**Background**

Builders of machine tools, packaging lines and handling gantries drive screws, belts and gearboxes with AC servo motors of the 1.5 kW class. A maker of drive components already sells them the drive and the cables, and now needs its own motor to go with both. It has its own lines and tooling and will build 20 000 a year. Its works and regular suppliers cover machining, grinding, presswork, moulding, casting, forging, extrusion, sintering, heat treatment, welding, winding, potting, coating, rubber, magnets, optics and electronics.

**Goals**

- 1.5 kW: 7.16 N·m at 2000 rpm without pause in 40 °C air; 21.5 N·m at peak; 3000 rpm at most.
- Runs on the present drive: 200 V supply, 9.4 A continuous, 28 A peak.
- Controls loads of up to 60 kg cm² at no more than ten times the rotor's inertia.
- Reports 20 bits a turn over the drive's five-wire, 5 V serial link, and starts the right way at power-up without a search move.
- Bearings rated for 20 000 h at 2000 rpm, with 490 N across the middle of the shaft end and 196 N along it, either way.

**Constraints**

- Machine side: 130 mm square flange, pilot 110 h7 and 6 mm high, four M8 bolts on a 145 mm circle.
- Shaft end: 22 h6, 55 mm long, with an 8 × 7 × 41 mm key. It may face gearbox oil.
- Cable plugs: MIL-DTL-5015 size 20, four contacts for power and seventeen for the encoder.
- At most 175 mm behind the mounting face, and 130 mm from the axis to the top, unplugged.
- At most 7.5 kg.
- IP65 with the plugs mated, except at the shaft passage. Winding insulation to class F.
- Factory cost of at most 180 euros.

The designer's answer:

**Torque in a short body**

The flange, shaft end and plugs are settled, so I start with the torque. 7.16 N·m from 9.4 A asks for 0.76 N·m per ampere. Inside a 130 mm square, a frame wall of about 5 mm leaves room for a 120 mm stator.

The winding decides the length. Coils spread over several slots overlap at the ends, and I'd expect their heads to stand some 25 mm out of the stack. Coils wound on single teeth stand out 13 mm in front, and 21 mm at the rear with their joints. So the spread winding would lengthen this motor by about 16 mm, from 157 mm to 173. That leaves next to nothing of the 175 allowed, and the long end turns would cost copper and add heat. So I take twelve teeth, ten poles and one coil a tooth.

A one-piece stator ring would need a lane about 3 mm wide in each slot for the winding needle. Separate teeth are wound in the open and then closed into a ring, so neighbouring coils can come within a millimetre of each other. Each tooth gets 28 turns of 1.4 mm copper, with four coils in series per phase. The current density is 9.4 A / 1.54 mm² = 6.1 A/mm².

The stator bore is 66 mm and the stack 53 mm long. I expect a fundamental field of about 1.0 T in the gap. The flux per pole is then 0.637 × 1.0 T × 20.7 mm × 53 mm = 0.70 mWb. A phase gives 4.44 × 167 Hz × 112 turns × 0.933 × 0.70 mWb = 54 V, and the torque is 3 × 54 V × 9.4 A / 209 rad/s = 7.3 N·m.

The rotor measures 65 mm over its bands. Its inertia is 3.5 for the core, 2.3 for the magnets and 1.1 for shaft, rings and bands: 6.9 kg cm². At equal torque, a 55 mm rotor would have (55/65)² of that, 4.9 kg cm², where the load asks for 6.0. Its stack would also be 21 mm longer, which breaks the length limit.

The magnets sit on ten flats. A sintered ring would be quicker to fit, but the cost aim favours small flat-backed NdFeB blocks, 5 mm thick in the middle and 2 mm at the edges, which also smooth the field. Cogging repeats every 6° (60 times a turn), so I offset two rows by 3°. The flats stand 1.5° off the key, so the same pack turned over gives the offset. At 3000 rpm a 13.2 g magnet pulls outward with 38 N, or 0.09 MPa over its glued face. An aramid band backs up the glue.

Both cores are 0.5 mm electrical steel, stamped and interlocked into packs in the die. Moulded PBT end caps and polyester liners insulate the teeth. The links between the coils lie in walled grooves of a moulded ring.

**Steel held in warm aluminium**

The castings come to about 1.5 kg in aluminium. In iron they would add some 2.5 kg, for 9.2 kg in all, so iron is out. An extruded tube with a bolted flange would work, but it adds a joint to machine and seal. At 20 000 a year a die pays, so frame and flange are one A380 casting. Four slides form the finned sides, the grooves have draft, and the lengthwise bosses are cored. Pilot, front bearing seat and stator seat are then turned in that one piece.

The stator is shrunk in with at least 0.09 mm. Aluminium outgrows it by 1.2 µm/K, so the grip is gone about 75 K above room temperature. I therefore bond the whole seat with epoxy as well. Peak torque puts 21.5 N·m / 60 mm = 358 N on it, only 0.02 MPa of shear. Heat asks more of it: at 155 °C the frame pulls at the film with 3.2 MPa, so the bond is to be tested hot. A 4 mm pin through the frame into the stack backs up the bond; alone, it would see 29 MPa.

The C45 shaft steps up from 22 mm to 24 under the oil seal and 25 in the front bearing, a 6205. That bearing is clamped by a retainer with four M3 screws and takes the axial load both ways. The rear 6204 floats under a 90 N wave washer, so heat growth goes backwards and not into the customer's coupling.

The 490 N acts 39 mm ahead of the front bearing's middle, and the bearings are 90.5 mm apart. The front one carries 490 × 129.5 / 90.5 = 701 N. With the rotor's weight and 286 N along the shaft its equivalent load is about 940 N. From a catalogue rating of 14 kN, (14/0.94)³ million turns is about 27 000 h at 2000 rpm. Bending at the relief behind this bearing, 24.6 mm across, is at most 13 MPa. A notch factor of 3 makes that 39, against some 250 for C45 in lasting bending. At peak torque the key presses on the hub with 1950 N / (33 × 3 mm²) = 20 MPa; a steel hub takes 100.

**A million steps a turn**

A magnet on the shaft's end with a sensor chip is cheap, but it gives one cycle to divide by 2²⁰. A glass disc with 2048 lines needs only 512 steps per line. Its lines are 44.5 µm apart, and the reticle stands 0.15 mm from them. The floating rear bearing can't hold such a gap, so the encoder has its own preloaded pair of 6801 bearings. A flat spring coupling stops its body from turning and lets it follow the shaft's run-out. Three pole tracks give the rotor's angle within 30 electrical degrees at power-up.

**Leads and joints**

Three 2 mm² leads rise from the phase tags through a grommet into a cast box on top. The box stands on a rubber gasket, so it gets an earth lead of its own besides the frame's. The power contacts are rated at 23 A, so the 28 A peaks must stay short. Five thin wires run from the encoder board up a tower to the second receptacle. O-rings close the joints of frame, bracket, encoder housing and lid. Screws that pass through the wall have an O-ring under the head.

**Building and servicing it**

The teeth are capped, lined, wound, closed into a ring, linked and varnished. The heated frame drops over the coated stator and is reamed for the pin. The front bearing and its retainer go in through the empty stator, then the rotor from behind. Its circlip is fitted through the seal's bore, and bracket, seal and key follow. The power leads are soldered before the box is closed.

The encoder is built and aligned aside, then fixed to the motor by one central M4 screw and two M3 screws. Current holds the rotor at a known angle while the disc is set. For service, the lid, harness plug and housing come off and the encoder can be changed, but it must be phased again. The stator can't be replaced, because it is bonded in.

**Against the brief**

- Continuous torque: 7.3 N·m by hand calculation, less friction and iron losses, so 7.16 isn't shown yet. Torque and heating are to be tested.
- Peak torque: 21.7 N·m at 28 A before any saturation, and the magnets' offset takes 1% of that. No margin is left over 21.5, so the stack must grow by as much as a field calculation shows. 18 mm of length are still free, but at some 80 g per millimetre the mass limit allows only about 9. It is then to be tested first.
- 3000 rpm: back EMF is 140 V on a 200 V supply. To be tested under load.
- Load inertia: met, 60 / 6.9 = 8.7, where 10 is allowed.
- 20 bits: the disc allows it, but the encoder board's chips are not chosen yet. Resolution, accuracy and the link to the drive are to be tested. Start: to be tested with them; the pole tracks allow at least cos 30° = 0.87 of the torque.
- Bearings: the rating is met, at 27 000 h for 20 000. Grease life in the heat is to be tested.
- Flange and plugs: met, 130 mm square with pilot 110 h7 × 6 mm and four 9 mm holes on 145 mm; size 20 with 4 and 17 contacts.
- Shaft end: missed. It stands out 55 mm with its key, but only 45.5 mm are 22 h6. The seal's seat must shrink from 24 mm to 22, or the buyer agree to less.
- Gearbox oil: the seal's lip faces it; its NBR is to be tested in the buyer's oil.
- Size: met, 157 of 175 mm behind the face over the lid's screws and 116 of 130 mm above the axis.
- Mass: met, 6.7 of 7.5 kg.
- IP65: to be tested.
- Class F: to be tested as a system, the PBT grade above all. If that fails, caps and rings need PPS.
- Cost: not costed; that has to be done against the 180 euros before tooling. The one-piece casting, the block magnets and the shared rotor sheet serve it.

The trade-offs are mine. The encoder sits on the hot end: I estimate 105 °C at its board, which calls for 125 °C chips. The present harness connector is rated for only 85 °C and must give way to one for 125 °C. The winding has no temperature sensor, so overload protection rests on the drive's current reading, with limits to be set from the heating test. There is no brake, so a vertical load needs one outside.

design.py (build123d, millimetres) builds the pieces and their assembly, and ends with product, the parts list, where each made piece names the folder of its shop programs. Its other words: bodies: what moves as one, the first standing still; joins: how the copies of a body hold; joints: a tree, each at 0 in the pose drawn; cables: drawn only; order: each copy with the way it comes from, and how far; show: about six seconds of the product at work; stands: false if it is held, hung or bolted down; mounted: what a wall, door or bench holds; in_place: wound, tied or threaded where it sits; yearly: how many are made in a year; spec: the ratings, loads, sizes and flows of such a product; drives: what moves each axis; tools: tool points with their payload; tolerances: datums, sizes and fits that matter, by piece. Part 1 of 3:

FILE: design.py
"""AC servo motor: 1.5 kW, 7.16 N m at 2000 rpm, 130 mm flange, 12 teeth, 10 poles, 20-bit optical encoder.

Sizes are given as seen from the rear: x to the right, y up, z the depth behind the flange's face.
"""
import math
from functools import cache
from itertools import count

from build123d import *


# Flange and finned frame
HALF = 65  # half the flange's width, and the height of the axis
FLANGE_T = 12
FLANGE_DIAGONAL = 165  # across the clipped corners
MOUNT_CIRCLE, MOUNT_HOLE = 145, 9
PILOT_D, PILOT_H = 110, 6  # h7
FRAME_L = 105
TUBE_R = 65.4  # the floors of all grooves lie on this circle
BOSS_SIDE, FIN_SIDE = 43, 41  # the two walls of each recessed corner
GROOVE_START, FIN_EDGE = 17, 0.3
GROOVE_DRAFT, BOSS_SLOPE, RECESS_DRAFT = 5, 26, 1.5
FINE_GROOVES = [(16.3, 20.2), (21.9, 25.7)]  # near and far edge, from the middle of a side
BOSS_GROOVE = (27.5, 33)
DEEP_GROOVES = [(27.5, 32.5), (34.1, 39.3)]
BOLT_SPOT, BOLT_THREAD = (58.8, -35.5), 14  # repeats every quarter turn
STOCK = 0.5  # left on cast faces for machining
FRONT_WALL = (2.5, 6.5)
FRONT_BOSS_R = 32.5
RIBS, RIB_W = 8, 4
SPIGOT_D, SPIGOT_H = 125, 8  # centres the bracket in the frame over a land of 4.2
SPIGOT_NOTCH = (46, 4.8)  # width, and what is left of the spigot there: clears the grommet and the box screws
BOSS_CORE, FOOT_CORE = (57.6, -36.6), (57.3, 35.6)  # the lengthwise bosses are cored right through
BOSS_CORE_Z, FOOT_CORE_Z = 83, 62  # where a pin from each half of the die seats in the other, so that none is held at one end only
LEAD_SLOT, LEAD_SLOT_Z = (22, 10), 93.2
PIN_D, PIN_L, PIN_Z, PIN_SINK, PIN_FIT = 4, 6, 75, 1, 0.02  # ISO 2338: pins the stator through the middle of the left side

# Stator
TEETH, SHEET, SHEETS = 12, 0.5, 106
STACK = SHEET * SHEETS
STACK_FRONT = 25
STACK_REAR = STACK_FRONT + STACK
STATOR_D, STATOR_BORE = 120, 66
# The seat is a bonded shrink fit. Aluminium outgrows the stack by 1.2 um/K, so the fit of 0.09 to 0.125 alone grips to 96 C at least;
# beyond that a film of heat-cured class H epoxy keeps the two together, with 3.2 MPa of pull at 155 C and 0.02 MPa of shear at peak torque.
SHRINK_FIT = 0.09
CHANNEL_W, CHANNEL_Y = 3, 59.4  # down each tooth's back, for the seam
PIN_TOOTH, PIN_TIP = 3, HALF - PIN_SINK - PIN_L
PIN_SHEETS = range(round((PIN_Z - PIN_D / 2 - STACK_FRONT) / SHEET), round((PIN_Z + PIN_D / 2 - STACK_FRONT) / SHEET))
INTERLOCK_D, INTERLOCK_H = 2, 0.25  # half-sheared pegs, by which the die stacks the sheets into packs
TOOTH_INTERLOCKS = [(0, 38.5), (0, 49.5)]
TOOTH_W, SHOE_W = 11, 13  # wide slot openings keep the teeth out of saturation at peak current
SHOE_Y, YOKE_Y = 35.5, 52.5  # the slot lies between these
RING_PEG_R, CAP_PEG_Y, PEG_D = 56.2, 44, 2
LINER_T, LINER_R = 0.25, 0.3
LINER_LEGS = (3.3, 7.6)  # over the shoe and under the yoke
COPPER_D, WIRE_D, WIRE_PITCH = 1.4, 1.44, 1.48  # bare, enamelled, and as laid
FIRST_LAYER, FIRST_ROW = TOOTH_W / 2 + 1, YOKE_Y - 1.1
CROWN_RISE = 3  # wire and liner run straight this far past the stack: 3.3 of creepage from wire to iron
LINER_L = STACK + 2 * CROWN_RISE
SEPARATOR_RADII, SEPARATOR_L = (35.5, 54.2), LINER_L + 10  # film between the coils of different phases
DECK_Z, DECK_FLOOR, GROOVE_WALL = 13.6, 1.2, 1.3  # the connection ring's deck, behind the stack; its walls stand over the links, for 2.5 of creepage and more
LINK_T, LINK_W, LINK_BEND, LINK_PLAY = 0.8, 2.4, 0.8, 0.15
DECK_T = DECK_FLOOR + LINK_T + GROOVE_WALL
STAR_LANE, INNER_LANE, OUTER_LANE = 42.6, 46.35, 56.2
HOOK_R, HOOK_OPEN_R, HOOK_SWEEP = COPPER_D / 2, 0.9, 285  # a fusing hook: closed on the bare copper, and open as it is stamped
HOOK_Z, HOOK_NECK = (3.6, 6), 0.5  # it stands 1.5 clear over the deck's walls, where both electrodes reach it
LEAD_OUT = DECK_Z + DECK_FLOOR + HOOK_Z[1] + 0.5  # coil ends, behind the stack
TAG_SWEEP, TAG_W, TAG_Z, TAG_HOLE = 16, 4, (3, 7), 1.9

# Rotor and shaft
POLES, SKEW = 10, 3  # two rows of magnets, offset against cogging
CORE_FLAT, CORE_BORE, CORE_FIT = 27.2, 30, 0.03
CORE_INTERLOCK_R = 22
MAGNET_W, MAGNET_EDGE, MAGNET_R, BAND_T = 16.4, 2, 32.2, 0.3
CORE_KEY_W, CORE_KEY_H = 4, 1.5
BALANCE_D, BALANCE_T, BALANCE_FIT = 61, 1.5, 0.06
SHAFT_D, SHAFT_OUT = 22, 55  # h6
KEY_W, KEY_H, KEY_L, KEYWAY_END, KEYWAY_DEPTH = 8, 7, 41, 45, 4  # DIN 6885; the keyway's end is taken from the tip
SEAL = (24, 40, 7)  # DIN 3760 A
FRONT_BEARING, FRONT_BEARING_Z = (25, 52, 15, 33.6), 4  # 6205: bore, outside, width, inner ring
REAR_BEARING, REAR_BEARING_Z = (20, 47, 14, 28.6), 95  # 6204
FRONT_BEARING_END = FRONT_BEARING_Z + FRONT_BEARING[2]
REAR_BEARING_END = REAR_BEARING_Z + REAR_BEARING[2]
CLIP_T, CLIP_GROOVE_D, CLIP_GROOVE_W = 1.2, 23.9, 1.3  # DIN 471, 25 mm
WAVE_OD, WAVE_ID, WAVE_T, WAVE_H = 46.6, 39.2, 0.6, 2.2  # fitted height; 3.3 when free
RETAINER_D, RETAINER_BORE, RETAINER_T, RETAINER_SCREW_R = 65, 45, 2.5, 29.2
RETAINER_PEG_D, RETAINER_PEG_H, RETAINER_PEG_R = 3, 1.5, 28.8  # two half-sheared pegs centre and clock the retainer on its boss
STUB_D, STUB_Z, STUB_L = 8, 116, 9.5  # carries the encoder

# Rear bracket and encoder housing
BRACKET_T, PAD_H = 6.5, 7
PAD_TOP = BRACKET_T + PAD_H  # from the bracket's seat
HOUSING_Z = FRAME_L + PAD_TOP
PLATE_HALF, PLATE_NOTCH, PLATE_T = 40, 28.8, 3
HOUSING_SCREW = (35.7, 25)
DRUM_R, DRUM_L, DRUM_WALL = 39.7, 30.5, 3.5
LUG_W, LUG_R = 9.4, 42.2
LID_T, LID_TOP = 7.5, 39.3
LID_SCREW_R, LID_EAR_SCREW, LID_RECESS = 36.2, (15.5, 35.5), 2
TOWER_W, TOWER_TOP, TOWER_L = 41.2, 60, DRUM_L + LID_T
BLEND_R, BRACKET_EDGE_R = 1.5, 0.3  # where lugs and tower run into the drum; round the bracket's back
COVER_SPIGOT_D, COVER_SPIGOT_H, OPENING_D = 73, 4.5, 60
CORD, CORD_GROOVE_DEPTH, CORD_GROOVE_W = 1.5, 1.15, 2  # O-rings
LID_CORD_R = 32.4
CREEP_CORD_Z, CREEP_GROOVE_DEPTH = -4, 1.3  # an O-ring keeps the floating bearing from creeping in its pocket

# Connector box and receptacles
BOX_Z, BOX_TOP, BOX_HALF, BOX_CORNER = 79, 100, 23, 2.5
BOX_WALL, BOX_ROOF = 2.2, 2.4
BOX_FLARE = 4.8
BOX_FRONT = [(-STOCK, BOX_FLARE), (10.5, BOX_FLARE - 0.3), (17.5, 0)]  # height, and how far the front wall steps out there
BOX_SCREW, BOX_SCREW_SINK = 19, 1.2
SEAT_Y = HALF + 0.4  # the milled pad under the box
GASKET_T, GASKET_SET = 1, 0.85  # free and squeezed
BOX_Y = SEAT_Y + GASKET_SET
BOX_H = BOX_TOP - BOX_Y
EARTH_SPOT = (-12, 61.5)  # x and depth
BOND_SPOT, BOND_SEAT, BOND_THREAD = (9, 23), 6.5, 5.5  # the box's own earth screw, in a rib behind its front wall
MS_FLANGE, MS_FLANGE_T, MS_HOLES, MS_THREAD, MS_TAIL = 38.1, 3.2, 29.4, 31.75, 28  # MIL-DTL-5015 size 20, 1 1/4-18 UNEF
MS_TAIL_L, MS_CUP_L = 7, 5
MS_BARREL, MS_HOLE = 19.5, 3.2
NUT_PLATE_T, NUT_PLATE_BORE = 3, MS_TAIL + 0.6

# Encoder
MOUNT_T, MOUNT_SCREW_R, MOUNT_HUB_R = 0.3, 30, 14
ENCODER_Z = HOUSING_Z + MOUNT_T
BODY_D, BODY_HUB_D, BODY_L, BODY_FLANGE_T = 52, 35, 11.2, 4.5
ENCODER_BEARING = (12, 21, 5, 14.9)  # 6801, with C3 clearance as its outer ring is tight
PRELOAD_OD, PRELOAD_ID, PRELOAD_T, PRELOAD_H = 14.9, 12.2, 0.2, 0.8  # a wave washer on the front inner ring loads the pair back to back; 1.4 high when free
HUB_CLIP_T, HUB_GROOVE_D, HUB_GROOVE_W = 1, 11.5, 1.1  # DIN 471, 12 mm
OPTICS_Z = ENCODER_Z + BODY_L
HOLDER_D, HOLDER_H, HOLDER_SCREW_R, HOLDER_SCREW_ANGLES = 50, 10, 21, (0, 135, 225)
DISC_D, DISC_BORE, DISC_T, DISC_PLAY = 34, 14, 1, 0.15  # the play lets the disc be centred on its track before its glue is cured
TRACK_Y, HEADER_Y, HEADER_PINS, HEADER_PITCH = -14.5, -20.3, 8, 1.27
SENSOR_BOARD_W, SENSOR_BOARD_R, SENSOR_BOARD_EDGE, SENSOR_BOARD_T, SENSOR_SCREW = 22, 22.7, -11.5, 1, (8, -18.2)
# Light runs from a collimated lamp through disc and reticle to the sensor. Their chrome faces are 0.15 apart, where a beam within 2 degrees
# blurs the lines (44.5 um pitch) by 10 um, so that nine tenths of the sine and cosine are left.
SENSOR, RETICLE, RETICLE_GAP = (4, 4, 0.9), (4, 4.6, 0.3), 0.15
RETICLE_BED = 0.5  # clear adhesive between sensor and reticle, in which the reticle is set up or down to its gap
DISC_RISE = SENSOR_BOARD_T + SENSOR[2] + RETICLE_BED + RETICLE[2] + RETICLE_GAP
LAMP_D, LAMP_FLANGE_D, LAMP_L = 4.7, 5.4, 5.2  # TO-46
HUB_SLOT = (2, 1.2)  # takes the tubular key that turns the disc to the poles, and holds it against the centre screw
BOARD_D, BOARD_BORE, BOARD_T, SOCKET_Y = 49.6, 11, 1.6, 20.7
SOCKET_PINS = {"RS485_B": "L", "RS485_A": "K", "SHIELD": "J", "VIN": "H", "GND": "G"}  # the socket's five ways, and the receptacle's pins that they reach
BOARD_Z = OPTICS_Z + HOLDER_H
HUB_END = OPTICS_Z + 5 - STUB_Z  # the encoder shaft's length

# Blank labels and packing tape
FILM = 0.15
NAMEPLATE, NAMEPLATE_Z = (51, 31.5), 63
WARNING_SIDE, WARNING_SPOT = 17, (15, -2.5)
LID_LABEL, LID_LABEL_Y = (36, 12.5), -3
DRUM_LABEL_W, DRUM_LABEL_ARC, DRUM_LABEL_Z = 17, (-74, -26), 14

ON_BASE = (Align.CENTER, Align.CENTER, Align.MIN)
UNDER = (Align.CENTER, Align.CENTER, Align.MAX)


def tan(degrees):
    return math.tan(math.radians(degrees))


def polar(radius, degrees):
    return radius * math.cos(math.radians(degrees)), radius * math.sin(math.radians(degrees))


def turned(point, degrees):
    return polar(math.hypot(*point), math.degrees(math.atan2(point[1], point[0])) + degrees)


def four(x, y):
    return [(x, y), (-x, y), (-x, -y), (x, -y)]


def outline(points, plane=Plane.XY, radius=0):
    """A polygon on a plane, with all corners rounded if a radius is given."""
    area = sum(a[0] * b[1] - a[1] * b[0] for a, b in zip(points, points[1:] + points[:1]))
    with BuildSketch(plane) as sketch:
        Polygon(*(points if area > 0 else points[::-1]), align=None)
        if radius:
            fillet(sketch.vertices(), radius)
    return sketch.sketch


def half_section(points):
    """Points (radius, z), ready to be revolved about Z."""
    return outline(points, Plane.XZ)


def groove_section(root, mouth, z_ends):
    """A turned groove from the radius of its mouth to that of its root."""
    return half_section([(root, z_ends[0]), (mouth, z_ends[0]), (mouth, z_ends[1]), (root, z_ends[1])])


def top_plane(y, z):
    """Looks up at height y and depth z; its own y points to the flange."""
    return Plane((0, y, z), x_dir=(1, 0, 0), z_dir=(0, 1, 0))


BOLT_SPOTS = [turned(BOLT_SPOT, 90 * k) for k in range(4)]
BOSS_CORES = [turned(BOSS_CORE, 90 * k) for k in range(4)]
FOOT_CORES = [turned(FOOT_CORE, angle) for angle in (90, 270)]  # the two bosses without a screw
MOUNT_SPOTS = [polar(MOUNT_CIRCLE / 2, 45 + 90 * k) for k in range(4)]
RETAINER_SPOTS = [polar(RETAINER_SCREW_R, 45 + 90 * k) for k in range(4)]
RETAINER_PEG_SPOTS = [(RETAINER_PEG_R, 0), (-RETAINER_PEG_R, 0)]
HOUSING_SPOTS = four(*HOUSING_SCREW)
LUG_ANGLES = (0, 180, 270)
EAR_SPOTS = four(*LID_EAR_SCREW)[:2]
LID_SPOTS = [polar(LID_SCREW_R, angle) for angle in LUG_ANGLES] + EAR_SPOTS
BOX_SPOTS = four(BOX_SCREW, BOX_SCREW)
MS_SPOTS = four(MS_HOLES / 2, MS_HOLES / 2)
SPRING_SPOTS = [(MOUNT_SCREW_R, 0), (-MOUNT_SCREW_R, 0)]
HUB_SPOTS = [(0, MOUNT_HUB_R), (0, -MOUNT_HUB_R)]
HOLDER_SPOTS = [polar(HOLDER_SCREW_R, angle) for angle in HOLDER_SCREW_ANGLES]
SENSOR_SPOTS = four(*SENSOR_SCREW)[:2]
HEADER_SPOTS = [((k - (HEADER_PINS - 1) / 2) * HEADER_PITCH, HEADER_Y) for k in range(HEADER_PINS)]


# ---------------------------------------------------------------- frame

def on_tube(across):
    return math.sqrt(TUBE_R**2 - across**2)


def groove_points(edges, hand=1, far_lean=GROOVE_DRAFT):
    """A groove in the right side, from outside the near edge, over its floor, to outside the far edge."""
    near, far = edges
    near_floor, far_floor = near, far
    for _ in range(8):  # each wall leans in until it meets the tube
        near_floor = near + (HALF - FIN_EDGE - on_tube(near_floor)) * tan(GROOVE_DRAFT)
        far_floor = far - (HALF - FIN_EDGE - on_tube(far_floor)) * tan(far_lean)
    lip = HALF - FIN_EDGE
    points = [(lip + 2, near - 2), (lip, near), (on_tube(near_floor), near_floor), (on_tube(far_floor), far_floor), (lip, far), (lip + 2, far + 2)]
    return [(x, hand * y) for x, y in points]


def side_grooves(side):
    """The grooves of the right (0), top (1), left (2) or bottom (3) side, each drawn as if on the right."""
    fine = [groove_points(edges, hand) for edges in FINE_GROOVES for hand in (1, -1)]
    at_boss, at_foot = (groove_points(BOSS_GROOVE, hand, BOSS_SLOPE) for hand in (-1, 1))
    if side == 1:
        return [at_boss, at_foot]
    if side == 3:
        return [at_boss, at_foot, *fine]
    return [at_boss, *fine, *(groove_points(edges) for edges in DEEP_GROOVES)]


def recess_points():
    """The recessed upper right corner, which gives the mounting bolt its way."""
    fin_root, boss_root = (side + (HALF - on_tube(side)) * tan(RECESS_DRAFT) for side in (FIN_SIDE, BOSS_SIDE))
    over = 5 * tan(RECESS_DRAFT)
    return [(on_tube(fin_root), fin_root), (HALF + 5, FIN_SIDE - over), (HALF + 5, HALF + 5), (BOSS_SIDE - over, HALF + 5), (boss_root, on_tube(boss_root))]


@cache
def finned_section():
    """The section that frame and bracket share."""
    with BuildSketch() as section:
        Rectangle(2 * HALF, 2 * HALF)
        for side in range(4):
            for points in (recess_points(), *side_grooves(side)):
                add(outline([turned(point, 90 * side) for point in points]), mode=Mode.SUBTRACT)
    return section.sketch


def box_outline(half, flare=0, corner=BOX_CORNER, plane=Plane.XY):
    with BuildSketch(plane) as sketch:
        with Locations((0, flare / 2)):
            RectangleRounded(2 * half, 2 * half + flare, corner)
    return sketch.sketch


def box_half(height):
    """Half the box's width at a height over its base: one degree of draft."""
    return BOX_HALF + (BOX_H - height) * tan(1)


@cache
def frame_room():
    """What the die's core fills"""
    wall, mouth, boss_end = FRONT_WALL[1], FRAME_L + STOCK, FRONT_BEARING_END + 0.2
    bore, spigot, seat = STATOR_D / 2 - 0.3, SPIGOT_D / 2 - 0.3, FRONT_BEARING[1] / 2 - 0.35
    with BuildPart() as room:
        revolve(half_section([
            (0, 2), (21.9, 2), (22, FRONT_BEARING_Z + STOCK), (seat - 0.45, FRONT_BEARING_Z + STOCK), (seat, boss_end),
            (FRONT_BOSS_R, boss_end), (FRONT_BOSS_R + 0.5, wall + 1), (FRONT_BOSS_R + 1.5, wall), (52, wall), (55, 3), (57.1, 3), (57.9, 3.8),
            (58.2, STACK_FRONT + STOCK), (bore - 0.6, STACK_FRONT + STOCK), (bore, STACK_REAR + 1), (spigot - 0.25, STACK_REAR + 4), (spigot, mouth), (0, mouth)]), Axis.Z)
        with BuildSketch(Plane.XY.offset(STACK_REAR + 5)):  # two flutes thin the wall beside the box's pad
            with Locations(*[polar(50.8, 90 + side * 21) for side in (-1, 1)]):
                Circle(11.1)
        extrude(amount=GROOVE_START - STACK_REAR - 5, taper=0.55)
        with BuildSketch(Plane.XY.offset(FRONT_WALL[0])):
            with PolarLocations(45, RIBS, 180 / RIBS):
                Rectangle(29, RIB_W)
        extrude(amount=6, taper=4, mode=Mode.SUBTRACT)
        with Locations(*[(x, y, boss_end) for x, y in RETAINER_PEG_SPOTS]):  # holes for the retainer's pegs
            Cone(RETAINER_PEG_D / 2 + 0.1, RETAINER_PEG_D / 2 + 0.3, 3, align=UNDER)
    return room.part


@cache
def flange_coring():
    """What the die's front half cores out of the flange and the bosses"""
    face = Plane.XY.offset(-STOCK)
    with BuildPart() as coring:
        with BuildSketch(face) as pockets:
            Rectangle(2 * HALF - 6, 2 * HALF - 6)
            Circle(60.5, mode=Mode.SUBTRACT)
            Rectangle(34, 2 * HALF, mode=Mode.SUBTRACT)
            Rectangle(2 * HALF, 34, mode=Mode.SUBTRACT)
            with PolarLocations(MOUNT_CIRCLE / 2 + 10, 4, 45):  # bosses round the mounting holes
                SlotCenterToCenter(20, 14.4, mode=Mode.SUBTRACT)
            fillet(pockets.vertices(), 1.2)
        extrude(amount=FLANGE_T - 3, taper=3)
        with BuildSketch(face):  # beside the ears, up to the ends of the grooves
            add(pockets.sketch_local)
            with Locations(*four(HALF, HALF)):
                Rectangle(56, 56, mode=Mode.SUBTRACT)
        extrude(amount=GROOVE_START - 3, taper=3)
        with Locations(*[(x, y, -STOCK) for x, y in MOUNT_SPOTS]):
            Cone(MOUNT_HOLE / 2 - 0.3, MOUNT_HOLE / 2 - 0.8, FLANGE_T - 2, align=ON_BASE)
        for spots, root, tip, end in ((BOSS_CORES, 4.9, 3.6, BOSS_CORE_Z), (FOOT_CORES, 3.9, 3, FOOT_CORE_Z)):
            with Locations(*[(x, y, -STOCK) for x, y in spots]):
                Cone(root, tip, end + STOCK, align=ON_BASE)
    return coring.part


@cache
def boss_coring():
    """What the die's rear half cores out of the bosses"""
    with BuildPart() as coring:
        for spots, root, tip, end in ((BOLT_SPOTS, 1.95, 1.6, BOSS_CORE_Z), (FOOT_CORES, 3.3, 2.6, FOOT_CORE_Z)):
            with Locations(*[(x, y, end) for x, y in spots]):
                Cone(tip, root, FRAME_L + STOCK - end, align=ON_BASE)
    return coring.part


@cache
def frame_casting():
    """The frame as it leaves the die: four slides form the finned sides."""
    front, mouth, pilot = -STOCK, FRAME_L + STOCK, -PILOT_H - STOCK
    with BuildPart() as casting:
        with BuildSketch(Plane.XY.offset(front)) as flange:
            Rectangle(2 * HALF, 2 * HALF)
            Rectangle(FLANGE_DIAGONAL, FLANGE_DIAGONAL, rotation=45, mode=Mode.INTERSECT)
            fillet(flange.vertices(), 2)
        extrude(amount=mouth - front)
        for side in range(4):
            quarter = Rot(0, 0, 90 * side)
            ear_back = Plane((*MOUNT_SPOTS[0], FLANGE_T), z_dir=(*polar(tan(RECESS_DRAFT), 45), 1))
            recess = extrude(outline(recess_points(), radius=1), FRAME_L + 2, mode=Mode.PRIVATE)
            add(quarter * split(recess, ear_back, mode=Mode.PRIVATE), mode=Mode.SUBTRACT)
            groove_end = Plane((HALF, 0, GROOVE_START), z_dir=(tan(GROOVE_DRAFT), 0, 1))
            grooves = [extrude(outline(points, radius=0.6), FRAME_L + 2, mode=Mode.PRIVATE) for points in side_grooves(side)]
            add([quarter * split(groove, groove_end, mode=Mode.PRIVATE) for groove in grooves], mode=Mode.SUBTRACT)
        # pilot, with the recess round the seal's boss
        revolve(half_section([(0, front), (PILOT_D / 2 + 0.55, front), (PILOT_D / 2 + 0.3, pilot), (0, pilot)]), Axis.Z)
        revolve(half_section([(24.4, pilot), (25, FRONT_WALL[0]), (50, FRONT_WALL[0]), (51, FRONT_WALL[0] - 1), (51.6, pilot)]), Axis.Z, mode=Mode.SUBTRACT)
        revolve(half_section([(0, pilot), (19.7, pilot), (19.3, 0.8), (17.7, 0.8), (17.5, 2), (0, 2)]), Axis.Z, mode=Mode.SUBTRACT)
        add([frame_room(), flange_coring(), boss_coring()], mode=Mode.SUBTRACT)
        # pad for the connector box, and the way of the leads
        extrude(box_outline(box_half(0) + 0.5, BOX_FLARE, 3, top_plane(HALF, BOX_Z)), SEAT_Y + STOCK - HALF, taper=10)
        with BuildSketch(top_plane(HALF + 2, LEAD_SLOT_Z)):
            SlotOverall(LEAD_SLOT[0] + 0.6, LEAD_SLOT[1] + 0.6)
        extrude(amount=-10, taper=4, mode=Mode.SUBTRACT)
    return casting.part


# Turned faces as (radius, z), in the order in which the tool runs
FRAME_STATOR_SEAT = [(SPIGOT_D / 2 + 0.5, FRAME_L), (SPIGOT_D / 2, FRAME_L - 1.2), (SPIGOT_D / 2, STACK_REAR + 4), (STATOR_D / 2, STACK_REAR + 1),
                     (STATOR_D / 2, STACK_FRONT), (57.5, STACK_FRONT)]
BOSS_END = FRONT_BEARING_END - 0.3  # the retainer bears on the bearing alone
FRAME_BEARING_SEAT = [(FRONT_BEARING[1] / 2 + 0.5, BOSS_END), (FRONT_BEARING[1] / 2, BOSS_END - 0.5), (FRONT_BEARING[1] / 2, FRONT_BEARING_Z), (21.5, FRONT_BEARING_Z)]
FRAME_SEAL_SEAT = [(SEAL[1] / 2 + 0.3, -PILOT_H), (SEAL[1] / 2, -PILOT_H + 0.9), (SEAL[1] / 2, -PILOT_H + SEAL[2] + 0.3), (18, -PILOT_H + SEAL[2] + 0.3), (18, 2.5)]
FRAME_PILOT = [(PILOT_D / 2 - 0.6, -PILOT_H), (PILOT_D / 2, -PILOT_H + 0.6), (PILOT_D / 2, 0)]
STATOR_RELIEF_R, STATOR_RELIEF = STATOR_D / 2 + 0.3, (STACK_FRONT, STACK_FRONT + 2)
FRAME_TOP_HOLES = [(x, y, 3) for x, y in BOX_SPOTS] + [(EARTH_SPOT[0], BOX_Z - EARTH_SPOT[1], 4)]
PIN_PLANE, PIN_LEAD_IN = Plane((-HALF, 0, PIN_Z), z_dir=(1, 0, 0)), 0.4


def make_frame():
    with BuildPart() as frame:
        add(frame_casting())
        revolve(half_section([(0, FRAME_L + 1), (90, FRAME_L + 1), (90, FRAME_L), *FRAME_STATOR_SEAT, (57.5, BOSS_END), *FRAME_BEARING_SEAT, (0, FRONT_BEARING_Z)]), Axis.Z, mode=Mode.SUBTRACT)
        revolve(half_section([(0, -PILOT_H - 1), (90, -PILOT_H - 1), (90, 0), *FRAME_PILOT[::-1], *FRAME_SEAL_SEAT, (0, 2.5)]), Axis.Z, mode=Mode.SUBTRACT)
        revolve(groove_section(STATOR_RELIEF_R, STATOR_D / 2 - 1, STATOR_RELIEF), Axis.Z, mode=Mode.SUBTRACT)
        with Locations(*MOUNT_SPOTS):
            Cylinder(MOUNT_HOLE / 2, FLANGE_T + 1, align=ON_BASE, mode=Mode.SUBTRACT)
        with Locations(*RETAINER_SPOTS):
            Cylinder(3.4 / 2, FRONT_BEARING_END, align=ON_BASE, mode=Mode.SUBTRACT)
        with Locations(*[(x, y, FRAME_L) for x, y in BOLT_SPOTS]):  # M5
            Cylinder(5 / 2, BOLT_THREAD, align=UNDER, mode=Mode.SUBTRACT)
            Cylinder(4.2 / 2, BOLT_THREAD + 1.5, align=UNDER, mode=Mode.SUBTRACT)
        with Locations(top_plane(SEAT_Y, BOX_Z)):
            Box(60, 60, 2, align=ON_BASE, mode=Mode.SUBTRACT)
            for x, y, size in FRAME_TOP_HOLES:  # tapped through
                with Locations((x, y)):
                    Cylinder(size / 2, 10, align=UNDER, mode=Mode.SUBTRACT)
        with Locations(PIN_PLANE):
            Cylinder((PIN_D - PIN_FIT) / 2, PIN_L, align=ON_BASE, mode=Mode.SUBTRACT)
            Cone(PIN_D / 2 + PIN_LEAD_IN, PIN_D / 2 - 0.1, PIN_LEAD_IN + 0.1, align=ON_BASE, mode=Mode.SUBTRACT)
    return frame.part


def make_bearing_retainer():
    with BuildPart() as retainer:
        with BuildSketch():
            Circle(RETAINER_D / 2)
            Circle(RETAINER_BORE / 2, mode=Mode.SUBTRACT)
            with Locations(*RETAINER_SPOTS):  # M3
                Circle(3 / 2, mode=Mode.SUBTRACT)
        extrude(amount=RETAINER_T)
        with Locations(*RETAINER_PEG_SPOTS):
            Cylinder(RETAINER_PEG_D / 2, RETAINER_PEG_H, align=UNDER)
            with Locations((0, 0, RETAINER_T)):
                Cylinder(RETAINER_PEG_D / 2, RETAINER_PEG_H, align=UNDER, mode=Mode.SUBTRACT)
    return retainer.part


# ---------------------------------------------------------------- rear bracket, encoder housing and lid

def plate_outline(more=0, plane=Plane.XY):
    """The encoder housing's foot: a square with notched corners."""
    half, notch, facet = PLATE_HALF + more, PLATE_NOTCH + more, PLATE_NOTCH + 3.5 + more
    corner = [(half, notch), (facet, notch), (notch, facet), (notch, half)]
    return outline([turned(point, 90 * k) for k in range(4) for point in corner], plane, 2.4)


def lug_outlines(width, reach, plane=Plane.XY):
    with BuildSketch(plane) as lugs:
        for angle in LUG_ANGLES:
            with Locations(Rot(0, 0, angle) * Pos(reach - 2.5, 0)):
                RectangleRounded(5, width, 1.2)
    return lugs.sketch


POCKET_FLOOR = REAR_BEARING_END + WAVE_H - FRAME_L
POCKET_MOUTH = REAR_BEARING_Z - FRAME_L - 1
POCKET_R = REAR_BEARING[1] / 2 + 0.01  # the bearing floats
RECESS_FLOOR = PAD_TOP - 3.7  # under the encoder's spring mount
FRAME_CORD_Z, COVER_CORD_Z = -3.4, PAD_TOP + 1.3  # where the O-ring grooves begin


@cache
def bracket_room():
    """What the die's lower half fills"""
    wall = SPIGOT_D / 2 - 3.4
    with BuildPart() as room:
        revolve(half_section([(0, -SPIGOT_H - STOCK), (wall, -SPIGOT_H - STOCK), (wall - 0.7, 1.5), (wall - 1.7, 2.5), (0, 2.5)]), Axis.Z)
        with BuildSketch(Plane.XY.offset(2.5)) as hollow:  # under the housing's seat, between its screws
            Rectangle(2 * PLATE_HALF - 6, 2 * HOUSING_SCREW[1] - 6.6)
            Rectangle(2 * PLATE_NOTCH - 4.6, 2 * PLATE_HALF - 6)
            fillet(hollow.vertices(), 1.5)
        extrude(amount=PAD_TOP - 5.5, taper=3)
    return room.part


@cache
def bracket_casting():
    """The bracket as it leaves the die; z = 0 is its seat on the frame."""
    inside, top, spigot_end, boss_end = -STOCK, PAD_TOP + STOCK, -SPIGOT_H - STOCK, POCKET_MOUTH - STOCK
    cover_end = PAD_TOP + COVER_SPIGOT_H + STOCK
    with BuildPart() as casting:
        extrude(Pos(0, 0, inside) * finned_section(), BRACKET_T - inside, taper=1.5)
        fillet(casting.faces().sort_by(Axis.Z)[-1].edges(), BRACKET_EDGE_R)
        loft([plate_outline(0.45, Plane.XY.offset(BRACKET_T)), plate_outline(0.15, Plane.XY.offset(top))], ruled=True)
        extrude(lug_outlines(LUG_W + 0.8, LUG_R + 0.4, Plane.XY.offset(BRACKET_T)), top - BRACKET_T, taper=2)
        # spigots for the frame and for the encoder housing
        revolve(half_section([(0, inside), (SPIGOT_D / 2 + 0.5, inside), (SPIGOT_D / 2 + 0.3, spigot_end), (0, spigot_end)]), Axis.Z)
        revolve(half_section([(32.9, top), (COVER_SPIGOT_D / 2 + 0.5, top), (COVER_SPIGOT_D / 2 + 0.3, cover_end), (33.2, cover_end)]), Axis.Z)
        # cored from the inside, round the bearing's boss and its ribs
        add(bracket_room(), mode=Mode.SUBTRACT)
        with BuildSketch(Plane.XY.offset(spigot_end)):
            with Locations((0, SPIGOT_D / 2)):
                Rectangle(SPIGOT_NOTCH[0], 24)
        extrude(amount=-spigot_end - SPIGOT_NOTCH[1], taper=5, mode=Mode.SUBTRACT)
        revolve(half_section([(0, boss_end), (27.2, boss_end), (27.8, PAD_TOP - 2), (0, PAD_TOP - 2)]), Axis.Z)
        with BuildSketch(Plane.XY.offset(PAD_TOP - 2)):
            with PolarLocations(32.5, 4):
                Rectangle(13, 4.6)
        extrude(amount=-13, taper=2)
        with BuildSketch(Plane.XY.offset(BRACKET_T - 3)):
            with PolarLocations(49, 4):
                Rectangle(23, 4)
            with PolarLocations(51, 4, 45):
                Rectangle(19, 4)
        extrude(amount=-5, taper=3)
        with Locations(*[(x, y, PAD_TOP - 2) for x, y in SPRING_SPOTS]):
            Cone(3, 3.4, 7.5, align=UNDER)
        revolve(half_section([(0, boss_end), (POCKET_R - 0.3, boss_end), (POCKET_R - 0.8, POCKET_FLOOR - STOCK), (7.4, POCKET_FLOOR - STOCK), (7.6, RECESS_FLOOR),
                              (24.5, RECESS_FLOOR), (25.3, RECESS_FLOOR + 0.8), (25.6, top), (0, top)]), Axis.Z, mode=Mode.SUBTRACT)
        with BuildSketch(Plane.XY.offset(top)):  # the spring mount lies on its two bosses alone
            Circle(32.9)
            Rectangle(70, 7, mode=Mode.SUBTRACT)
        extrude(amount=-STOCK - 0.8, taper=5, mode=Mode.SUBTRACT)
    return casting.part


BRACKET_SPIGOT = [(SPIGOT_D / 2 - 0.42, -SPIGOT_H), (SPIGOT_D / 2 - 0.02, -SPIGOT_H + 0.4), (SPIGOT_D / 2 - 0.02, 0)]
BRACKET_POCKET = [(POCKET_R + 0.6, POCKET_MOUTH), (POCKET_R, POCKET_MOUTH + 0.6), (POCKET_R, POCKET_FLOOR), (8, POCKET_FLOOR), (8, RECESS_FLOOR + 0.5)]
COVER_SPIGOT = [(COVER_SPIGOT_D / 2 - 0.43, PAD_TOP + COVER_SPIGOT_H), (COVER_SPIGOT_D / 2 - 0.03, PAD_TOP + COVER_SPIGOT_H - 0.4), (COVER_SPIGOT_D / 2 - 0.03, PAD_TOP)]
CREEP_GROOVE_R, CREEP_GROOVE = REAR_BEARING[1] / 2 + CREEP_GROOVE_DEPTH, (CREEP_CORD_Z - CORD_GROOVE_W / 2, CREEP_CORD_Z + CORD_GROOVE_W / 2)
MOUNT_SEAT_R = 33.5
HOUSING_THREAD, SPRING_THREAD = 8.1, 7


def make_rear_bracket():
    with BuildPart() as bracket:
        add(bracket_casting())
        revolve(half_section([(0, POCKET_MOUTH - 1), (90, POCKET_MOUTH - 1), (90, 0), *BRACKET_SPIGOT[::-1], (55, -SPIGOT_H), (30, POCKET_MOUTH),
                              *BRACKET_POCKET, (0, RECESS_FLOOR + 0.5)]), Axis.Z, mode=Mode.SUBTRACT)
        revolve(half_section([(24, PAD_TOP + 6), (60, PAD_TOP + 6), (60, PAD_TOP), *COVER_SPIGOT[::-1], (MOUNT_SEAT_R, PAD_TOP + COVER_SPIGOT_H), (MOUNT_SEAT_R, PAD_TOP), (24, PAD_TOP)]), Axis.Z, mode=Mode.SUBTRACT)
        for diameter, z in ((SPIGOT_D, FRAME_CORD_Z), (COVER_SPIGOT_D, COVER_CORD_Z)):  # O-ring grooves
            revolve(groove_section(diameter / 2 - CORD_GROOVE_DEPTH, diameter / 2 + 1, (z, z + CORD_GROOVE_W)), Axis.Z, mode=Mode.SUBTRACT)
        revolve(groove_section(CREEP_GROOVE_R, POCKET_R - 1, CREEP_GROOVE), Axis.Z, mode=Mode.SUBTRACT)
        with Locations(*BOLT_SPOTS):
            Cylinder(5.5 / 2, BRACKET_T, align=ON_BASE, mode=Mode.SUBTRACT)
        for spots, size, core, depth in ((HOUSING_SPOTS, 4, 3.3, HOUSING_THREAD), (SPRING_SPOTS, 3, 2.5, SPRING_THREAD)):
            with Locations(*[(x, y, PAD_TOP) for x, y in spots]):
                Cylinder(size / 2, depth, align=UNDER, mode=Mode.SUBTRACT)
                Cylinder(core / 2, depth + 1.2, align=UNDER, mode=Mode.SUBTRACT)
    return bracket.part


DRUM_DRAFT = 1
RIM_T = 3  # the rim on which the lid seals
TOWER_MIDDLE = TOWER_L / 2
LID_R = DRUM_R - DRUM_L * tan(DRUM_DRAFT)
LID_THREAD, MS_THREAD_DEPTH = 7.5, 7


def roots_on_drum(part, radius, draft):
    """The lengthwise edges at which something stands out of a drum that has this radius at z = 0."""
    def on_drum(point):
        return abs(math.hypot(point.X, point.Y) - radius + point.Z * tan(draft)) < 0.03
    return [edge for edge in part.edges() if abs(edge.tangent_at(0.5).Z) > 0.9 and on_drum(edge.position_at(0.5))]


@cache
def housing_room():
    """What the die's core fills"""
    bore = DRUM_R - DRUM_WALL
    with BuildPart() as room:
        revolve(half_section([(0, -STOCK), (bore, -STOCK), (bore - 0.6, DRUM_L - RIM_T - 1), (bore - 1.6, DRUM_L - RIM_T), (0, DRUM_L - RIM_T)]), Axis.Z)
        with Locations(*[(x, y, DRUM_L) for x, y in LID_SPOTS[:3]]):  # bosses for the lid's screws
            Cone(3.3, 3.9, 11.5, align=UNDER, mode=Mode.SUBTRACT)
        with Locations(*[(x, y + 3.5, -STOCK) for x, y in EAR_SPOTS]):  # pockets in the tower's root
            Cone(2.4, 2, 7, align=ON_BASE)
    return room.part


@cache
def tower_room():
    """What the slide fills: room for the receptacle's tail, and a window for the harness"""
    with BuildPart() as room:
        with BuildSketch(top_plane(TOWER_TOP + STOCK, TOWER_MIDDLE)):
            RectangleRounded(33.6, 31, 11.5)
        extrude(amount=-18, taper=1.2)
        with BuildSketch(top_plane(TOWER_TOP - 16.5, TOWER_MIDDLE)):
            with Locations((0, 1.8)):
                RectangleRounded(24.2, 20, 4)
            with Locations((0, 3.5)):
                RectangleRounded(31, 11, 4)
        extrude(amount=-14, taper=2)
    return room.part


@cache
def housing_casting():
    """The encoder housing as it leaves the die; z = 0 is its seat on the bracket."""
    foot, seat, end = Plane.XY.offset(-STOCK), DRUM_L + 0.3, TOWER_L
    narrow = TOWER_W / 2 - TOWER_L * tan(DRUM_DRAFT)
    with BuildPart() as casting:
        with BuildSketch(foot):
            Circle(DRUM_R)
        extrude(amount=seat + STOCK, taper=DRUM_DRAFT)
        extrude(lug_outlines(LUG_W, LUG_R, foot), seat + STOCK, taper=DRUM_DRAFT)
        tower = [(-TOWER_W / 2, -STOCK), (TOWER_W / 2, -STOCK), (narrow, end), (-narrow, end)]
        with BuildSketch(Plane.XZ.offset(-30)) as plan:
            Polygon(*tower, align=None)
            fillet(plan.vertices().group_by(Axis.Y)[-1], 1.2)
        extrude(amount=30 - TOWER_TOP - STOCK)
        fillet(roots_on_drum(casting, DRUM_R - STOCK * tan(DRUM_DRAFT), DRUM_DRAFT), BLEND_R)
        loft([plate_outline(0, foot), plate_outline(-0.2, Plane.XY.offset(PLATE_T))], ruled=True)
        with BuildSketch(Plane.YZ):  # the lid lies under the tower's overhang
            Polygon((20, seat), (LID_TOP + 0.3, seat), (LID_TOP + 0.6, end), (20, end), align=None)
        extrude(amount=TOWER_W, both=True, mode=Mode.SUBTRACT)
        with BuildSketch(Plane.XY.offset(end)):  # notches over the lid's upper screws
            with Locations(*[(x, LID_TOP - 0.5) for x, y in EAR_SPOTS]):
                Circle(3.2)
        extrude(amount=-LID_RECESS, taper=5, mode=Mode.SUBTRACT)
        add([housing_room(), tower_room()], mode=Mode.SUBTRACT)
        with Locations((0, 0, DRUM_L - RIM_T)):
            Cone(OPENING_D / 2 - 0.1, OPENING_D / 2 + 0.1, RIM_T + 0.3, align=ON_BASE, mode=Mode.SUBTRACT)
        with Locations(*[(x, y, -STOCK) for x, y in HOUSING_SPOTS]):  # cored holes
            Cone(4.5 / 2, 4.8 / 2, PLATE_T + STOCK, align=ON_BASE, mode=Mode.SUBTRACT)
    return casting.part


HOUSING_BORE = [(COVER_SPIGOT_D / 2 + 0.4, 0), (COVER_SPIGOT_D / 2, 1.1), (COVER_SPIGOT_D / 2, COVER_SPIGOT_H + 0.5), (COVER_SPIGOT_D / 2 - 1, COVER_SPIGOT_H + 1.5)]


def make_encoder_housing():
    with BuildPart() as housing:
        add(housing_casting())
        revolve(half_section([(0, -1), (70, -1), (70, 0), *HOUSING_BORE, (0, COVER_SPIGOT_H + 1.5)]), Axis.Z, mode=Mode.SUBTRACT)
        with Locations((0, LID_TOP + 0.3, DRUM_L)):  # the lid's seat
            Box(100, 100, 1, align=(Align.CENTER, Align.MAX, Align.MIN), mode=Mode.SUBTRACT)
        with Locations(*[(x, y, DRUM_L) for x, y in LID_SPOTS]):  # M3
            Cylinder(3 / 2, LID_THREAD, align=UNDER, mode=Mode.SUBTRACT)
            Cylinder(2.5 / 2, LID_THREAD + 1, align=UNDER, mode=Mode.SUBTRACT)
        with Locations(top_plane(TOWER_TOP, TOWER_MIDDLE)):
            Box(50, 50, 1, align=ON_BASE, mode=Mode.SUBTRACT)
            with Locations(*MS_SPOTS):  # M3
                Cylinder(3 / 2, MS_THREAD_DEPTH, align=UNDER, mode=Mode.SUBTRACT)
                Cylinder(2.5 / 2, MS_THREAD_DEPTH + 1, align=UNDER, mode=Mode.SUBTRACT)
    return housing.part


LID_WALL, LID_PILOT_H = 2.5, 1.5


@cache
def make_encoder_lid():
    """Used as cast; z = 0 is its seat."""
    ear_half, shelf = TOWER_W / 2 - DRUM_L * tan(DRUM_DRAFT), LID_T - LID_RECESS
    with BuildPart() as lid:
        with BuildSketch():
            Circle(LID_R)
        extrude(amount=LID_T, taper=2)
        extrude(outline([(-ear_half, 25), (ear_half, 25), (ear_half, LID_TOP), (-ear_half, LID_TOP)], radius=1.5), LID_T, taper=2)
        extrude(lug_outlines(LUG_W - 1, LUG_R - 0.5), shelf, taper=2)
        fillet(roots_on_drum(lid, LID_R, 2), BLEND_R)
        fillet(lid.faces().sort_by(Axis.Z)[-1].edges(), 0.8)
        with BuildSketch(Plane.XY.offset(shelf)):  # screw recesses, open to the edge
            for spot, angle in zip(LID_SPOTS, (*LUG_ANGLES, 90, 90)):
                with Locations(Pos(*spot) * Rot(0, 0, angle) * Pos(4, 0)):
                    SlotCenterToCenter(8, 6.3)
        extrude(amount=LID_RECESS + 0.5, taper=-5, mode=Mode.SUBTRACT)
        # pilot, hollow and O-ring groove
        pilot, inner, outer = OPENING_D / 2 - 0.15, LID_CORD_R - CORD_GROOVE_W / 2, LID_CORD_R + CORD_GROOVE_W / 2
        revolve(half_section([(0, 0), (pilot, 0), (pilot - 0.1, -LID_PILOT_H + 0.4), (pilot - 0.5, -LID_PILOT_H), (0, -LID_PILOT_H)]), Axis.Z)
        revolve(half_section([(0, -LID_PILOT_H), (pilot - 1.8, -LID_PILOT_H), (pilot - 2.3, LID_T - LID_WALL - 1), (pilot - 3.3, LID_T - LID_WALL), (0, LID_T - LID_WALL)]), Axis.Z, mode=Mode.SUBTRACT)
        revolve(half_section([(inner - 0.1, 0), (outer + 0.1, 0), (outer, CORD_GROOVE_DEPTH), (inner, CORD_GROOVE_DEPTH)]), Axis.Z, mode=Mode.SUBTRACT)
        with Locations(*LID_SPOTS):  # cored holes
            Cone(3.3 / 2, 3.8 / 2, shelf, align=ON_BASE, mode=Mode.SUBTRACT)
    return lid.part


# ---------------------------------------------------------------- connector box and gaskets

BARREL_HOLE = 32.2


@cache
def box_room():
    """What the die's core fills"""
    with BuildPart() as room:
        levels = [(-STOCK, BOX_FLARE), *[(z - 1, flare) for z, flare in BOX_FRONT[1:]], (BOX_H - BOX_ROOF, 0)]
        loft([box_outline(BOX_HALF - BOX_WALL + (BOX_H - z) * tan(1.5), flare, 8.5, Plane.XY.offset(z)) for z, flare in levels], ruled=True)
        fillet(room.faces().sort_by(Axis.Z)[-1].edges(), 0.6)
        with BuildSketch(Plane.XY.offset(-STOCK)):  # channels for the screws in the solid corners
            with PolarLocations(math.hypot(BOX_SCREW, BOX_SCREW) - 3, 4, 45):
                SlotCenterToCenter(6, 5.8)
        extrude(amount=BOX_H - BOX_ROOF + STOCK, taper=1.9)
        with BuildSketch(Plane.XY.offset(BOX_H)):  # rib for the earth screw
            with Locations((BOND_SPOT[0], BOND_SPOT[1] + 3)):
                SlotCenterToCenter(6, 7.4, rotation=90)
        extrude(amount=BOND_SEAT - BOX_H, taper=1.5, mode=Mode.SUBTRACT)
    return room.part


@cache
def box_casting():
    """The box as it leaves the die; z = 0 is its base."""
    with BuildPart() as casting:
        loft([box_outline(box_half(z), flare, plane=Plane.XY.offset(z)) for z, flare in (*BOX_FRONT, (BOX_H, 0))], ruled=True)
        fillet(casting.faces().sort_by(Axis.Z)[-1].edges(), 0.7)
        add(box_room(), mode=Mode.SUBTRACT)
        with Locations((0, 0, BOX_H - BOX_ROOF)):
            Cone(BARREL_HOLE / 2, BARREL_HOLE / 2 + 0.2, BOX_ROOF, align=ON_BASE, mode=Mode.SUBTRACT)
        with Locations(*[(x, y, BOX_H) for x, y in BOX_SPOTS]):  # seats of the screw heads
            Cone(2.9, 3.05, BOX_SCREW_SINK, align=UNDER, mode=Mode.SUBTRACT)
    return casting.part


SINK_D = 6.8  # ISO 10642 M3


def make_connector_box():
    with BuildPart() as box:
        add(box_casting())
        Box(70, 70, 1, align=UNDER, mode=Mode.SUBTRACT)
        with Locations(*[(x, y, BOX_H) for x, y in BOX_SPOTS]):
            Cylinder(3.4 / 2, BOX_ROOF, align=UNDER, mode=Mode.SUBTRACT)
        with Locations(*[(x, y, BOX_H) for x, y in MS_SPOTS]):
            CounterSinkHole(3.4 / 2, SINK_D / 2, BOX_ROOF, 90)
        with Locations((*BOND_SPOT, BOND_SEAT)):  # M3, in a face that is left bare
            Cylinder(3 / 2, BOND_THREAD, align=ON_BASE, mode=Mode.SUBTRACT)
            Cylinder(2.5 / 2, BOND_THREAD + 1, align=ON_BASE, mode=Mode.SUBTRACT)
    return box.part


def ms_flange(hole):
    """The receptacle's square flange with its four holes."""
    with BuildSketch() as sketch:
        RectangleRounded(MS_FLANGE, MS_FLANGE, (MS_FLANGE - MS_HOLES) / 2)
        with Locations(*MS_SPOTS):
            Circle(hole / 2, mode=Mode.SUBTRACT)
    return sketch.sketch


def make_nut_plate():
    """Draws the power receptacle up against the box's roof"""
    with BuildPart() as plate:
        with BuildSketch():
            add(ms_flange(3))  # M3
            Circle(NUT_PLATE_BORE / 2, mode=Mode.SUBTRACT)
        extrude(amount=NUT_PLATE_T)
    return plate.part


def make_box_gasket():
    half = box_half(0)
    with BuildPart() as gasket:
        with BuildSketch() as flat:
            add(box_outline(half + 0.5, BOX_FLARE, 3))
            add(box_outline(half - 3.3, BOX_FLARE, 1), mode=Mode.SUBTRACT)
            with Locations(*BOX_SPOTS):  # notches that locate it on the screws
                Circle(1.9, mode=Mode.SUBTRACT)
        extrude(amount=GASKET_T)
    return gasket.part


# ---------------------------------------------------------------- stator

def tooth_outline():
    """One of twelve: tongue on the right, groove on the left, and a channel in the back for the weld."""
    back, bore, half = (STATOR_D + SHRINK_FIT) / 2, STATOR_BORE / 2, 180 / TEETH
    yoke = YOKE_Y / math.cos(math.radians(half))
    middle = (back + yoke) / 2
    flank = [(yoke, 0), (middle - 1.5, 0), (middle, -1), (middle + 1.5, 0), (back, 0)]
    right, left = ([turned(point, angle) for point in flank] for angle in (90 - half, 90 + half))
    tip = math.sqrt(bore**2 - (SHOE_W / 2) ** 2)
    stem = [(SHOE_W / 2, tip), (SHOE_W / 2, SHOE_Y), (TOOTH_W / 2, SHOE_Y), (TOOTH_W / 2, YOKE_Y)]
    with BuildSketch() as sketch:
        with BuildLine():
            Polyline(*stem, *right)
            ThreePointArc(right[-1], (0, back), left[-1])
            Polyline(*left[::-1], *[(-x, y) for x, y in stem[::-1]])
            ThreePointArc((-SHOE_W / 2, tip), (0, bore), stem[0])
        make_face()
        fillet([v for v in sketch.vertices() if abs(abs(v.X) - TOOTH_W / 2) < 0.01], 0.5)
        with Locations((0, CHANNEL_Y + 2)):
            RectangleRounded(CHANNEL_W, 4, 0.25, mode=Mode.SUBTRACT)
    return sketch.sketch

def lamination(flat, interlocks, pierced=False):
    """One sheet of a pack. Each interlock is a peg above and a pit below; in a pack's last sheet it is a hole, which parts the packs in the die."""
    with BuildPart() as sheet:
        extrude(flat, SHEET, dir=(0, 0, 1))
        with Locations(*interlocks):
            Cylinder(INTERLOCK_D / 2, SHEET if pierced else INTERLOCK_H, align=ON_BASE, mode=Mode.SUBTRACT)
            if not pierced:
                with Locations((0, 0, SHEET)):
                    Cylinder(INTERLOCK_D / 2, INTERLOCK_H, align=ON_BASE)
    return sheet.part


def tooth_flat(pinned=False):
    with BuildSketch() as flat:
        add(tooth_outline())
        with Locations((0, RING_PEG_R), (0, CAP_PEG_Y)):
            Circle(PEG_D / 2, mode=Mode.SUBTRACT)
        if pinned:
            with Locations((0, PIN_TIP + 2)):
                RectangleRounded(PIN_D, 4, 0.25, mode=Mode.SUBTRACT)
    return flat.sketch


def make_tooth_lamination():
    return lamination(tooth_flat(), TOOTH_INTERLOCKS)


def make_tooth_end_lamination():
    return lamination(tooth_flat(), TOOTH_INTERLOCKS, pierced=True)


def make_tooth_pin_lamination():
    """The pin's hole is reamed through frame and stack together; here it is a notch in eight sheets"""
    return lamination(tooth_flat(pinned=True), TOOTH_INTERLOCKS)


def add_pegs(spots, length):
    """Pegs below z = 0, with a lead-in, tight in the laminations."""
    radius = PEG_D / 2 + 0.03
    with BuildPart() as pegs:
        with Locations(*spots):
            Cylinder(radius, length - 0.5, align=UNDER)
            with Locations((0, 0, 0.5 - length)):
                Cone(radius - 0.3, radius, 0.5, align=UNDER)
    return pegs.part


CROWN_R, CROWN_TOP = TOOTH_W / 2 - 0.04, CROWN_RISE + FIRST_LAYER - WIRE_D / 2
CAP_FLANGE_T, CAP_H = 1.4, CROWN_RISE + 9.5


def make_tooth_end_cap():
    """The coil's former, on each end of a tooth."""
    inner, outer, waist = SHOE_Y, YOKE_Y, CROWN_TOP - CROWN_R
    with BuildPart() as cap:
        with BuildSketch(Plane.XZ.offset(0.5 - inner)):
            with BuildLine():
                Polyline((-CROWN_R, waist), (-TOOTH_W / 2, 0), (TOOTH_W / 2, 0), (CROWN_R, waist))
                ThreePointArc((CROWN_R, waist), (0, CROWN_TOP), (-CROWN_R, waist))
            make_face()
        extrude(amount=inner - outer - 1)
        with BuildSketch():
            with Locations((0, inner - CAP_FLANGE_T / 2)):
                Rectangle(17, CAP_FLANGE_T)
            with Locations((0, outer + CAP_FLANGE_T / 2)):
                Rectangle(19, CAP_FLANGE_T)
        extrude(amount=CAP_H, taper=1)
        with BuildSketch(Plane.XY.offset(CAP_H)):  # notches that guide the winder's wire
            with Locations((-3.4, outer + 1), (3.4, outer + 1)):
                Rectangle(2.2, 4)
        extrude(amount=-3.5, taper=3, mode=Mode.SUBTRACT)
        for y in (CAP_PEG_Y - 5, CAP_PEG_Y + 5):  # cored from below
            loft([Pos(0, y, z) * outline(four(across, along)) for across, along, z in ((4.3, 3.8, 0), (2.8, 3.6, CROWN_RISE + 3.7))], ruled=True, mode=Mode.SUBTRACT)
        add(add_pegs([(0, CAP_PEG_Y)], 3))
    return cap.part


def make_slot_liner():
    """Polyester film between the coil and the tooth's right flank; the left one is the same, end for end."""
    x, (shoe_leg, yoke_leg) = TOOTH_W / 2, LINER_LEGS
    with BuildPart() as liner:
        with BuildSketch() as section:
            Polygon((x, SHOE_Y), (x + shoe_leg, SHOE_Y), (x + shoe_leg, SHOE_Y + LINER_T), (x + LINER_T, SHOE_Y + LINER_T), (x + LINER_T, YOKE_Y - LINER_T),
                    (x + yoke_leg, YOKE_Y - LINER_T), (x + yoke_leg, YOKE_Y), (x, YOKE_Y), align=None)
            outside, inside = section.vertices().group_by(Axis.X)[:2]
            fillet(inside, LINER_R)
            fillet(section.vertices().group_by(Axis.X)[0], LINER_R + LINER_T)
        extrude(amount=LINER_L / 2, both=True)
    return liner.part


def make_phase_separator():
    """Polyester film, pushed down the middle of a slot; x runs outward and y along the slot."""
    inner, outer = SEPARATOR_RADII
    with BuildPart() as separator:
        with BuildSketch():
            with Locations(((inner + outer) / 2, 0)):
                RectangleRounded(outer - inner, SEPARATOR_L, 1.5)
        extrude(amount=LINER_T)
    return separator.part


def coil_legs():
    """Where the wire runs along the slots, in the order of winding: 28 turns in three layers, as (x, y, layer)."""
    first = [(side, row, 0) for row in range(11) for side in (-1, 1)]
    second = [(-1, 10, 1)] + [(side, row, 1) for row in range(9, 0, -1) for side in (1, -1)]
    third = [(1, 1, 2)] + [(side, row, 2) for row in range(2, 8) for side in (-1, 1)] + [(-1, 8, 2), (1, 9, 2)]
    return [(side * (FIRST_LAYER + layer * WIRE_PITCH), FIRST_ROW - row * WIRE_PITCH, layer) for side, row, layer in first + second + third]


def coil_turns():
    """Each half round over an end cap: where it begins and ends. A turn that climbs to the next layer stands further out."""
    legs = coil_legs()
    reach = [math.copysign(STACK / 2 + CROWN_RISE + (b[2] - a[2]) * 0.9, a[0]) for a, b in zip(legs, legs[1:])]
    return [(Vector(*a[:2], z), Vector(*b[:2], z)) for a, b, z in zip(legs, legs[1:], reach)]


COIL_START, COIL_FINISH = coil_legs()[0][:2], coil_legs()[-1][:2]


def make_coil():
    start, finish = (Vector(*spot, STACK / 2 + LEAD_OUT) for spot in (COIL_START, COIL_FINISH))
    with BuildPart() as coil:
        with BuildLine() as wire:
            reached = start
            for begin, end in coil_turns():
                Line(reached, begin)
                TangentArc(begin, end, tangent=(0, 0, begin.Z))
                reached = end
            Line(reached, finish)
        with BuildSketch(Plane(start, z_dir=(0, 0, -1))):
            Circle(WIRE_D / 2)
        sweep(path=wire.line)
    return coil.part


TOOTH_ANGLES = [360 / TEETH * k for k in range(TEETH)]
RING_PEG_SPOTS = [polar(RING_PEG_R, 90 + angle) for angle in TOOTH_ANGLES]
START_R, START_ANGLE = math.hypot(*COIL_START), math.degrees(math.atan2(COIL_START[1], COIL_START[0]))
FINISH_R, FINISH_ANGLE = math.hypot(*COIL_FINISH), math.degrees(math.atan2(COIL_FINISH[1], COIL_FINISH[0]))
# Each phase: tag, coil, short link, next coil, long link, opposite pair of coils, star link
SHORT_LINK_TEETH, LONG_LINK_TEETH, TAG_TEETH, STAR_TEETH = (0, 2, 4, 6, 8, 10), (1, 5, 9), (2, 6, 10), (0, 4, 8)


HOOK_FOOT = HOOK_R + LINK_T + LINK_BEND  # from the wire back to where the strip begins to rise
HOOK_SIDE = HOOK_NECK + LINK_W / 2  # from the wire across to the middle of the strip
HOOK_WRAP = math.radians(HOOK_SWEEP) * (HOOK_R + LINK_T / 2)
HOOK_LEG = HOOK_WRAP - math.pi * (HOOK_OPEN_R + LINK_T / 2)
# A link's ends: the place of a wire, with x along the strip as it arrives; the hand (1: the strip lies to the right of the wire); and what the end is
SHORT_ENDS = [(Rot(0, 0, FINISH_ANGLE + 30 * k) * Pos(FINISH_R, 0) * Rot(0, 0, -90 * hand), hand, "hook") for k, hand in enumerate((1, -1))]
TAG_ENDS = [(Rot(0, 0, START_ANGLE + TAG_SWEEP * k) * Pos(START_R, 0) * Rot(0, 0, -90 * hand), hand, kind) for k, (hand, kind) in enumerate(((1, "hook"), (-1, "eye")))]
LONG_ENDS = [(Rot(0, 0, START_ANGLE + angle) * Pos(START_R, 0) * Rot(0, 0, angle), -1, "hook") for angle in (0, 180)]
STAR_ENDS = [(Rot(0, 0, START_ANGLE + TOOTH_ANGLES[tooth]) * Pos(START_R, 0), -1, "hook") for tooth in STAR_TEETH]


def strip_point(end, along, across=0):
    """On an end's strip: along from the wire, and across from the strip's middle toward the wire."""
    place, hand, _ = end
    return (place * Pos(along, hand * (across - HOOK_SIDE))).position


def bow(ends, more=0):
    """A flat arc of strip between two ends that face away from each other, wider by more on each side."""
    begin, finish = ends
    heading = strip_point(begin, -1) - strip_point(begin, 0)
    with BuildSketch() as sketch:
        with BuildLine():
            sides = [[strip_point(end, -HOOK_FOOT, side * (LINK_W / 2 + more)) for end in ends] for side in (1, -1)]
            for side in sides:
                TangentArc(*side, tangent=heading)
            for corners in zip(*sides):
                Line(*corners)
        make_face()
    return sketch.sketch


def on_lane(end, lane):
    """How far along an end's strip, and at which angle, its middle meets a lane."""
    reach = math.sqrt(lane**2 - HOOK_SIDE**2)
    along = -abs(reach - START_R)
    point = strip_point(end, along)
    return along, math.degrees(math.atan2(point.Y, point.X))


def conductor(arcs, spokes, crossing, more):
    """A flat conductor of arcs (radius, from, to), spokes (end, lane) and a crossing (angle, from, to), wider by more on each side."""
    with BuildSketch() as sketch:
        for radius, begin, end in arcs:
            SlotArc(Edge.make_circle(radius, start_angle=begin, end_angle=begin + (end - begin) % 360), LINK_W + 2 * more + 0.02)
        for end, lane in spokes:
            along = on_lane(end, lane)[0]
            with Locations(end[0] * Pos((along - HOOK_FOOT) / 2, -end[1] * HOOK_SIDE)):
                Rectangle(-along - HOOK_FOOT, LINK_W + 2 * more)
        for angle, begin, end in crossing:
            with Locations(Rot(0, 0, angle) * Pos((begin + end) / 2, 0)):
                Rectangle(end - begin, LINK_W + 2 * more)
    return sketch.sketch


def short_link_outline(more=0):
    return bow(SHORT_ENDS, more)


def phase_tag_outline(more=0):
    return bow(TAG_ENDS, more)


def long_link_outline(more=0):
    spokes, cross = list(zip(LONG_ENDS, (INNER_LANE, OUTER_LANE))), START_ANGLE + 75
    begin, end = (on_lane(*spoke)[1] for spoke in spokes)
    return conductor([(INNER_LANE, begin, cross), (OUTER_LANE, cross, end)], spokes, [(cross, INNER_LANE, OUTER_LANE)], more)
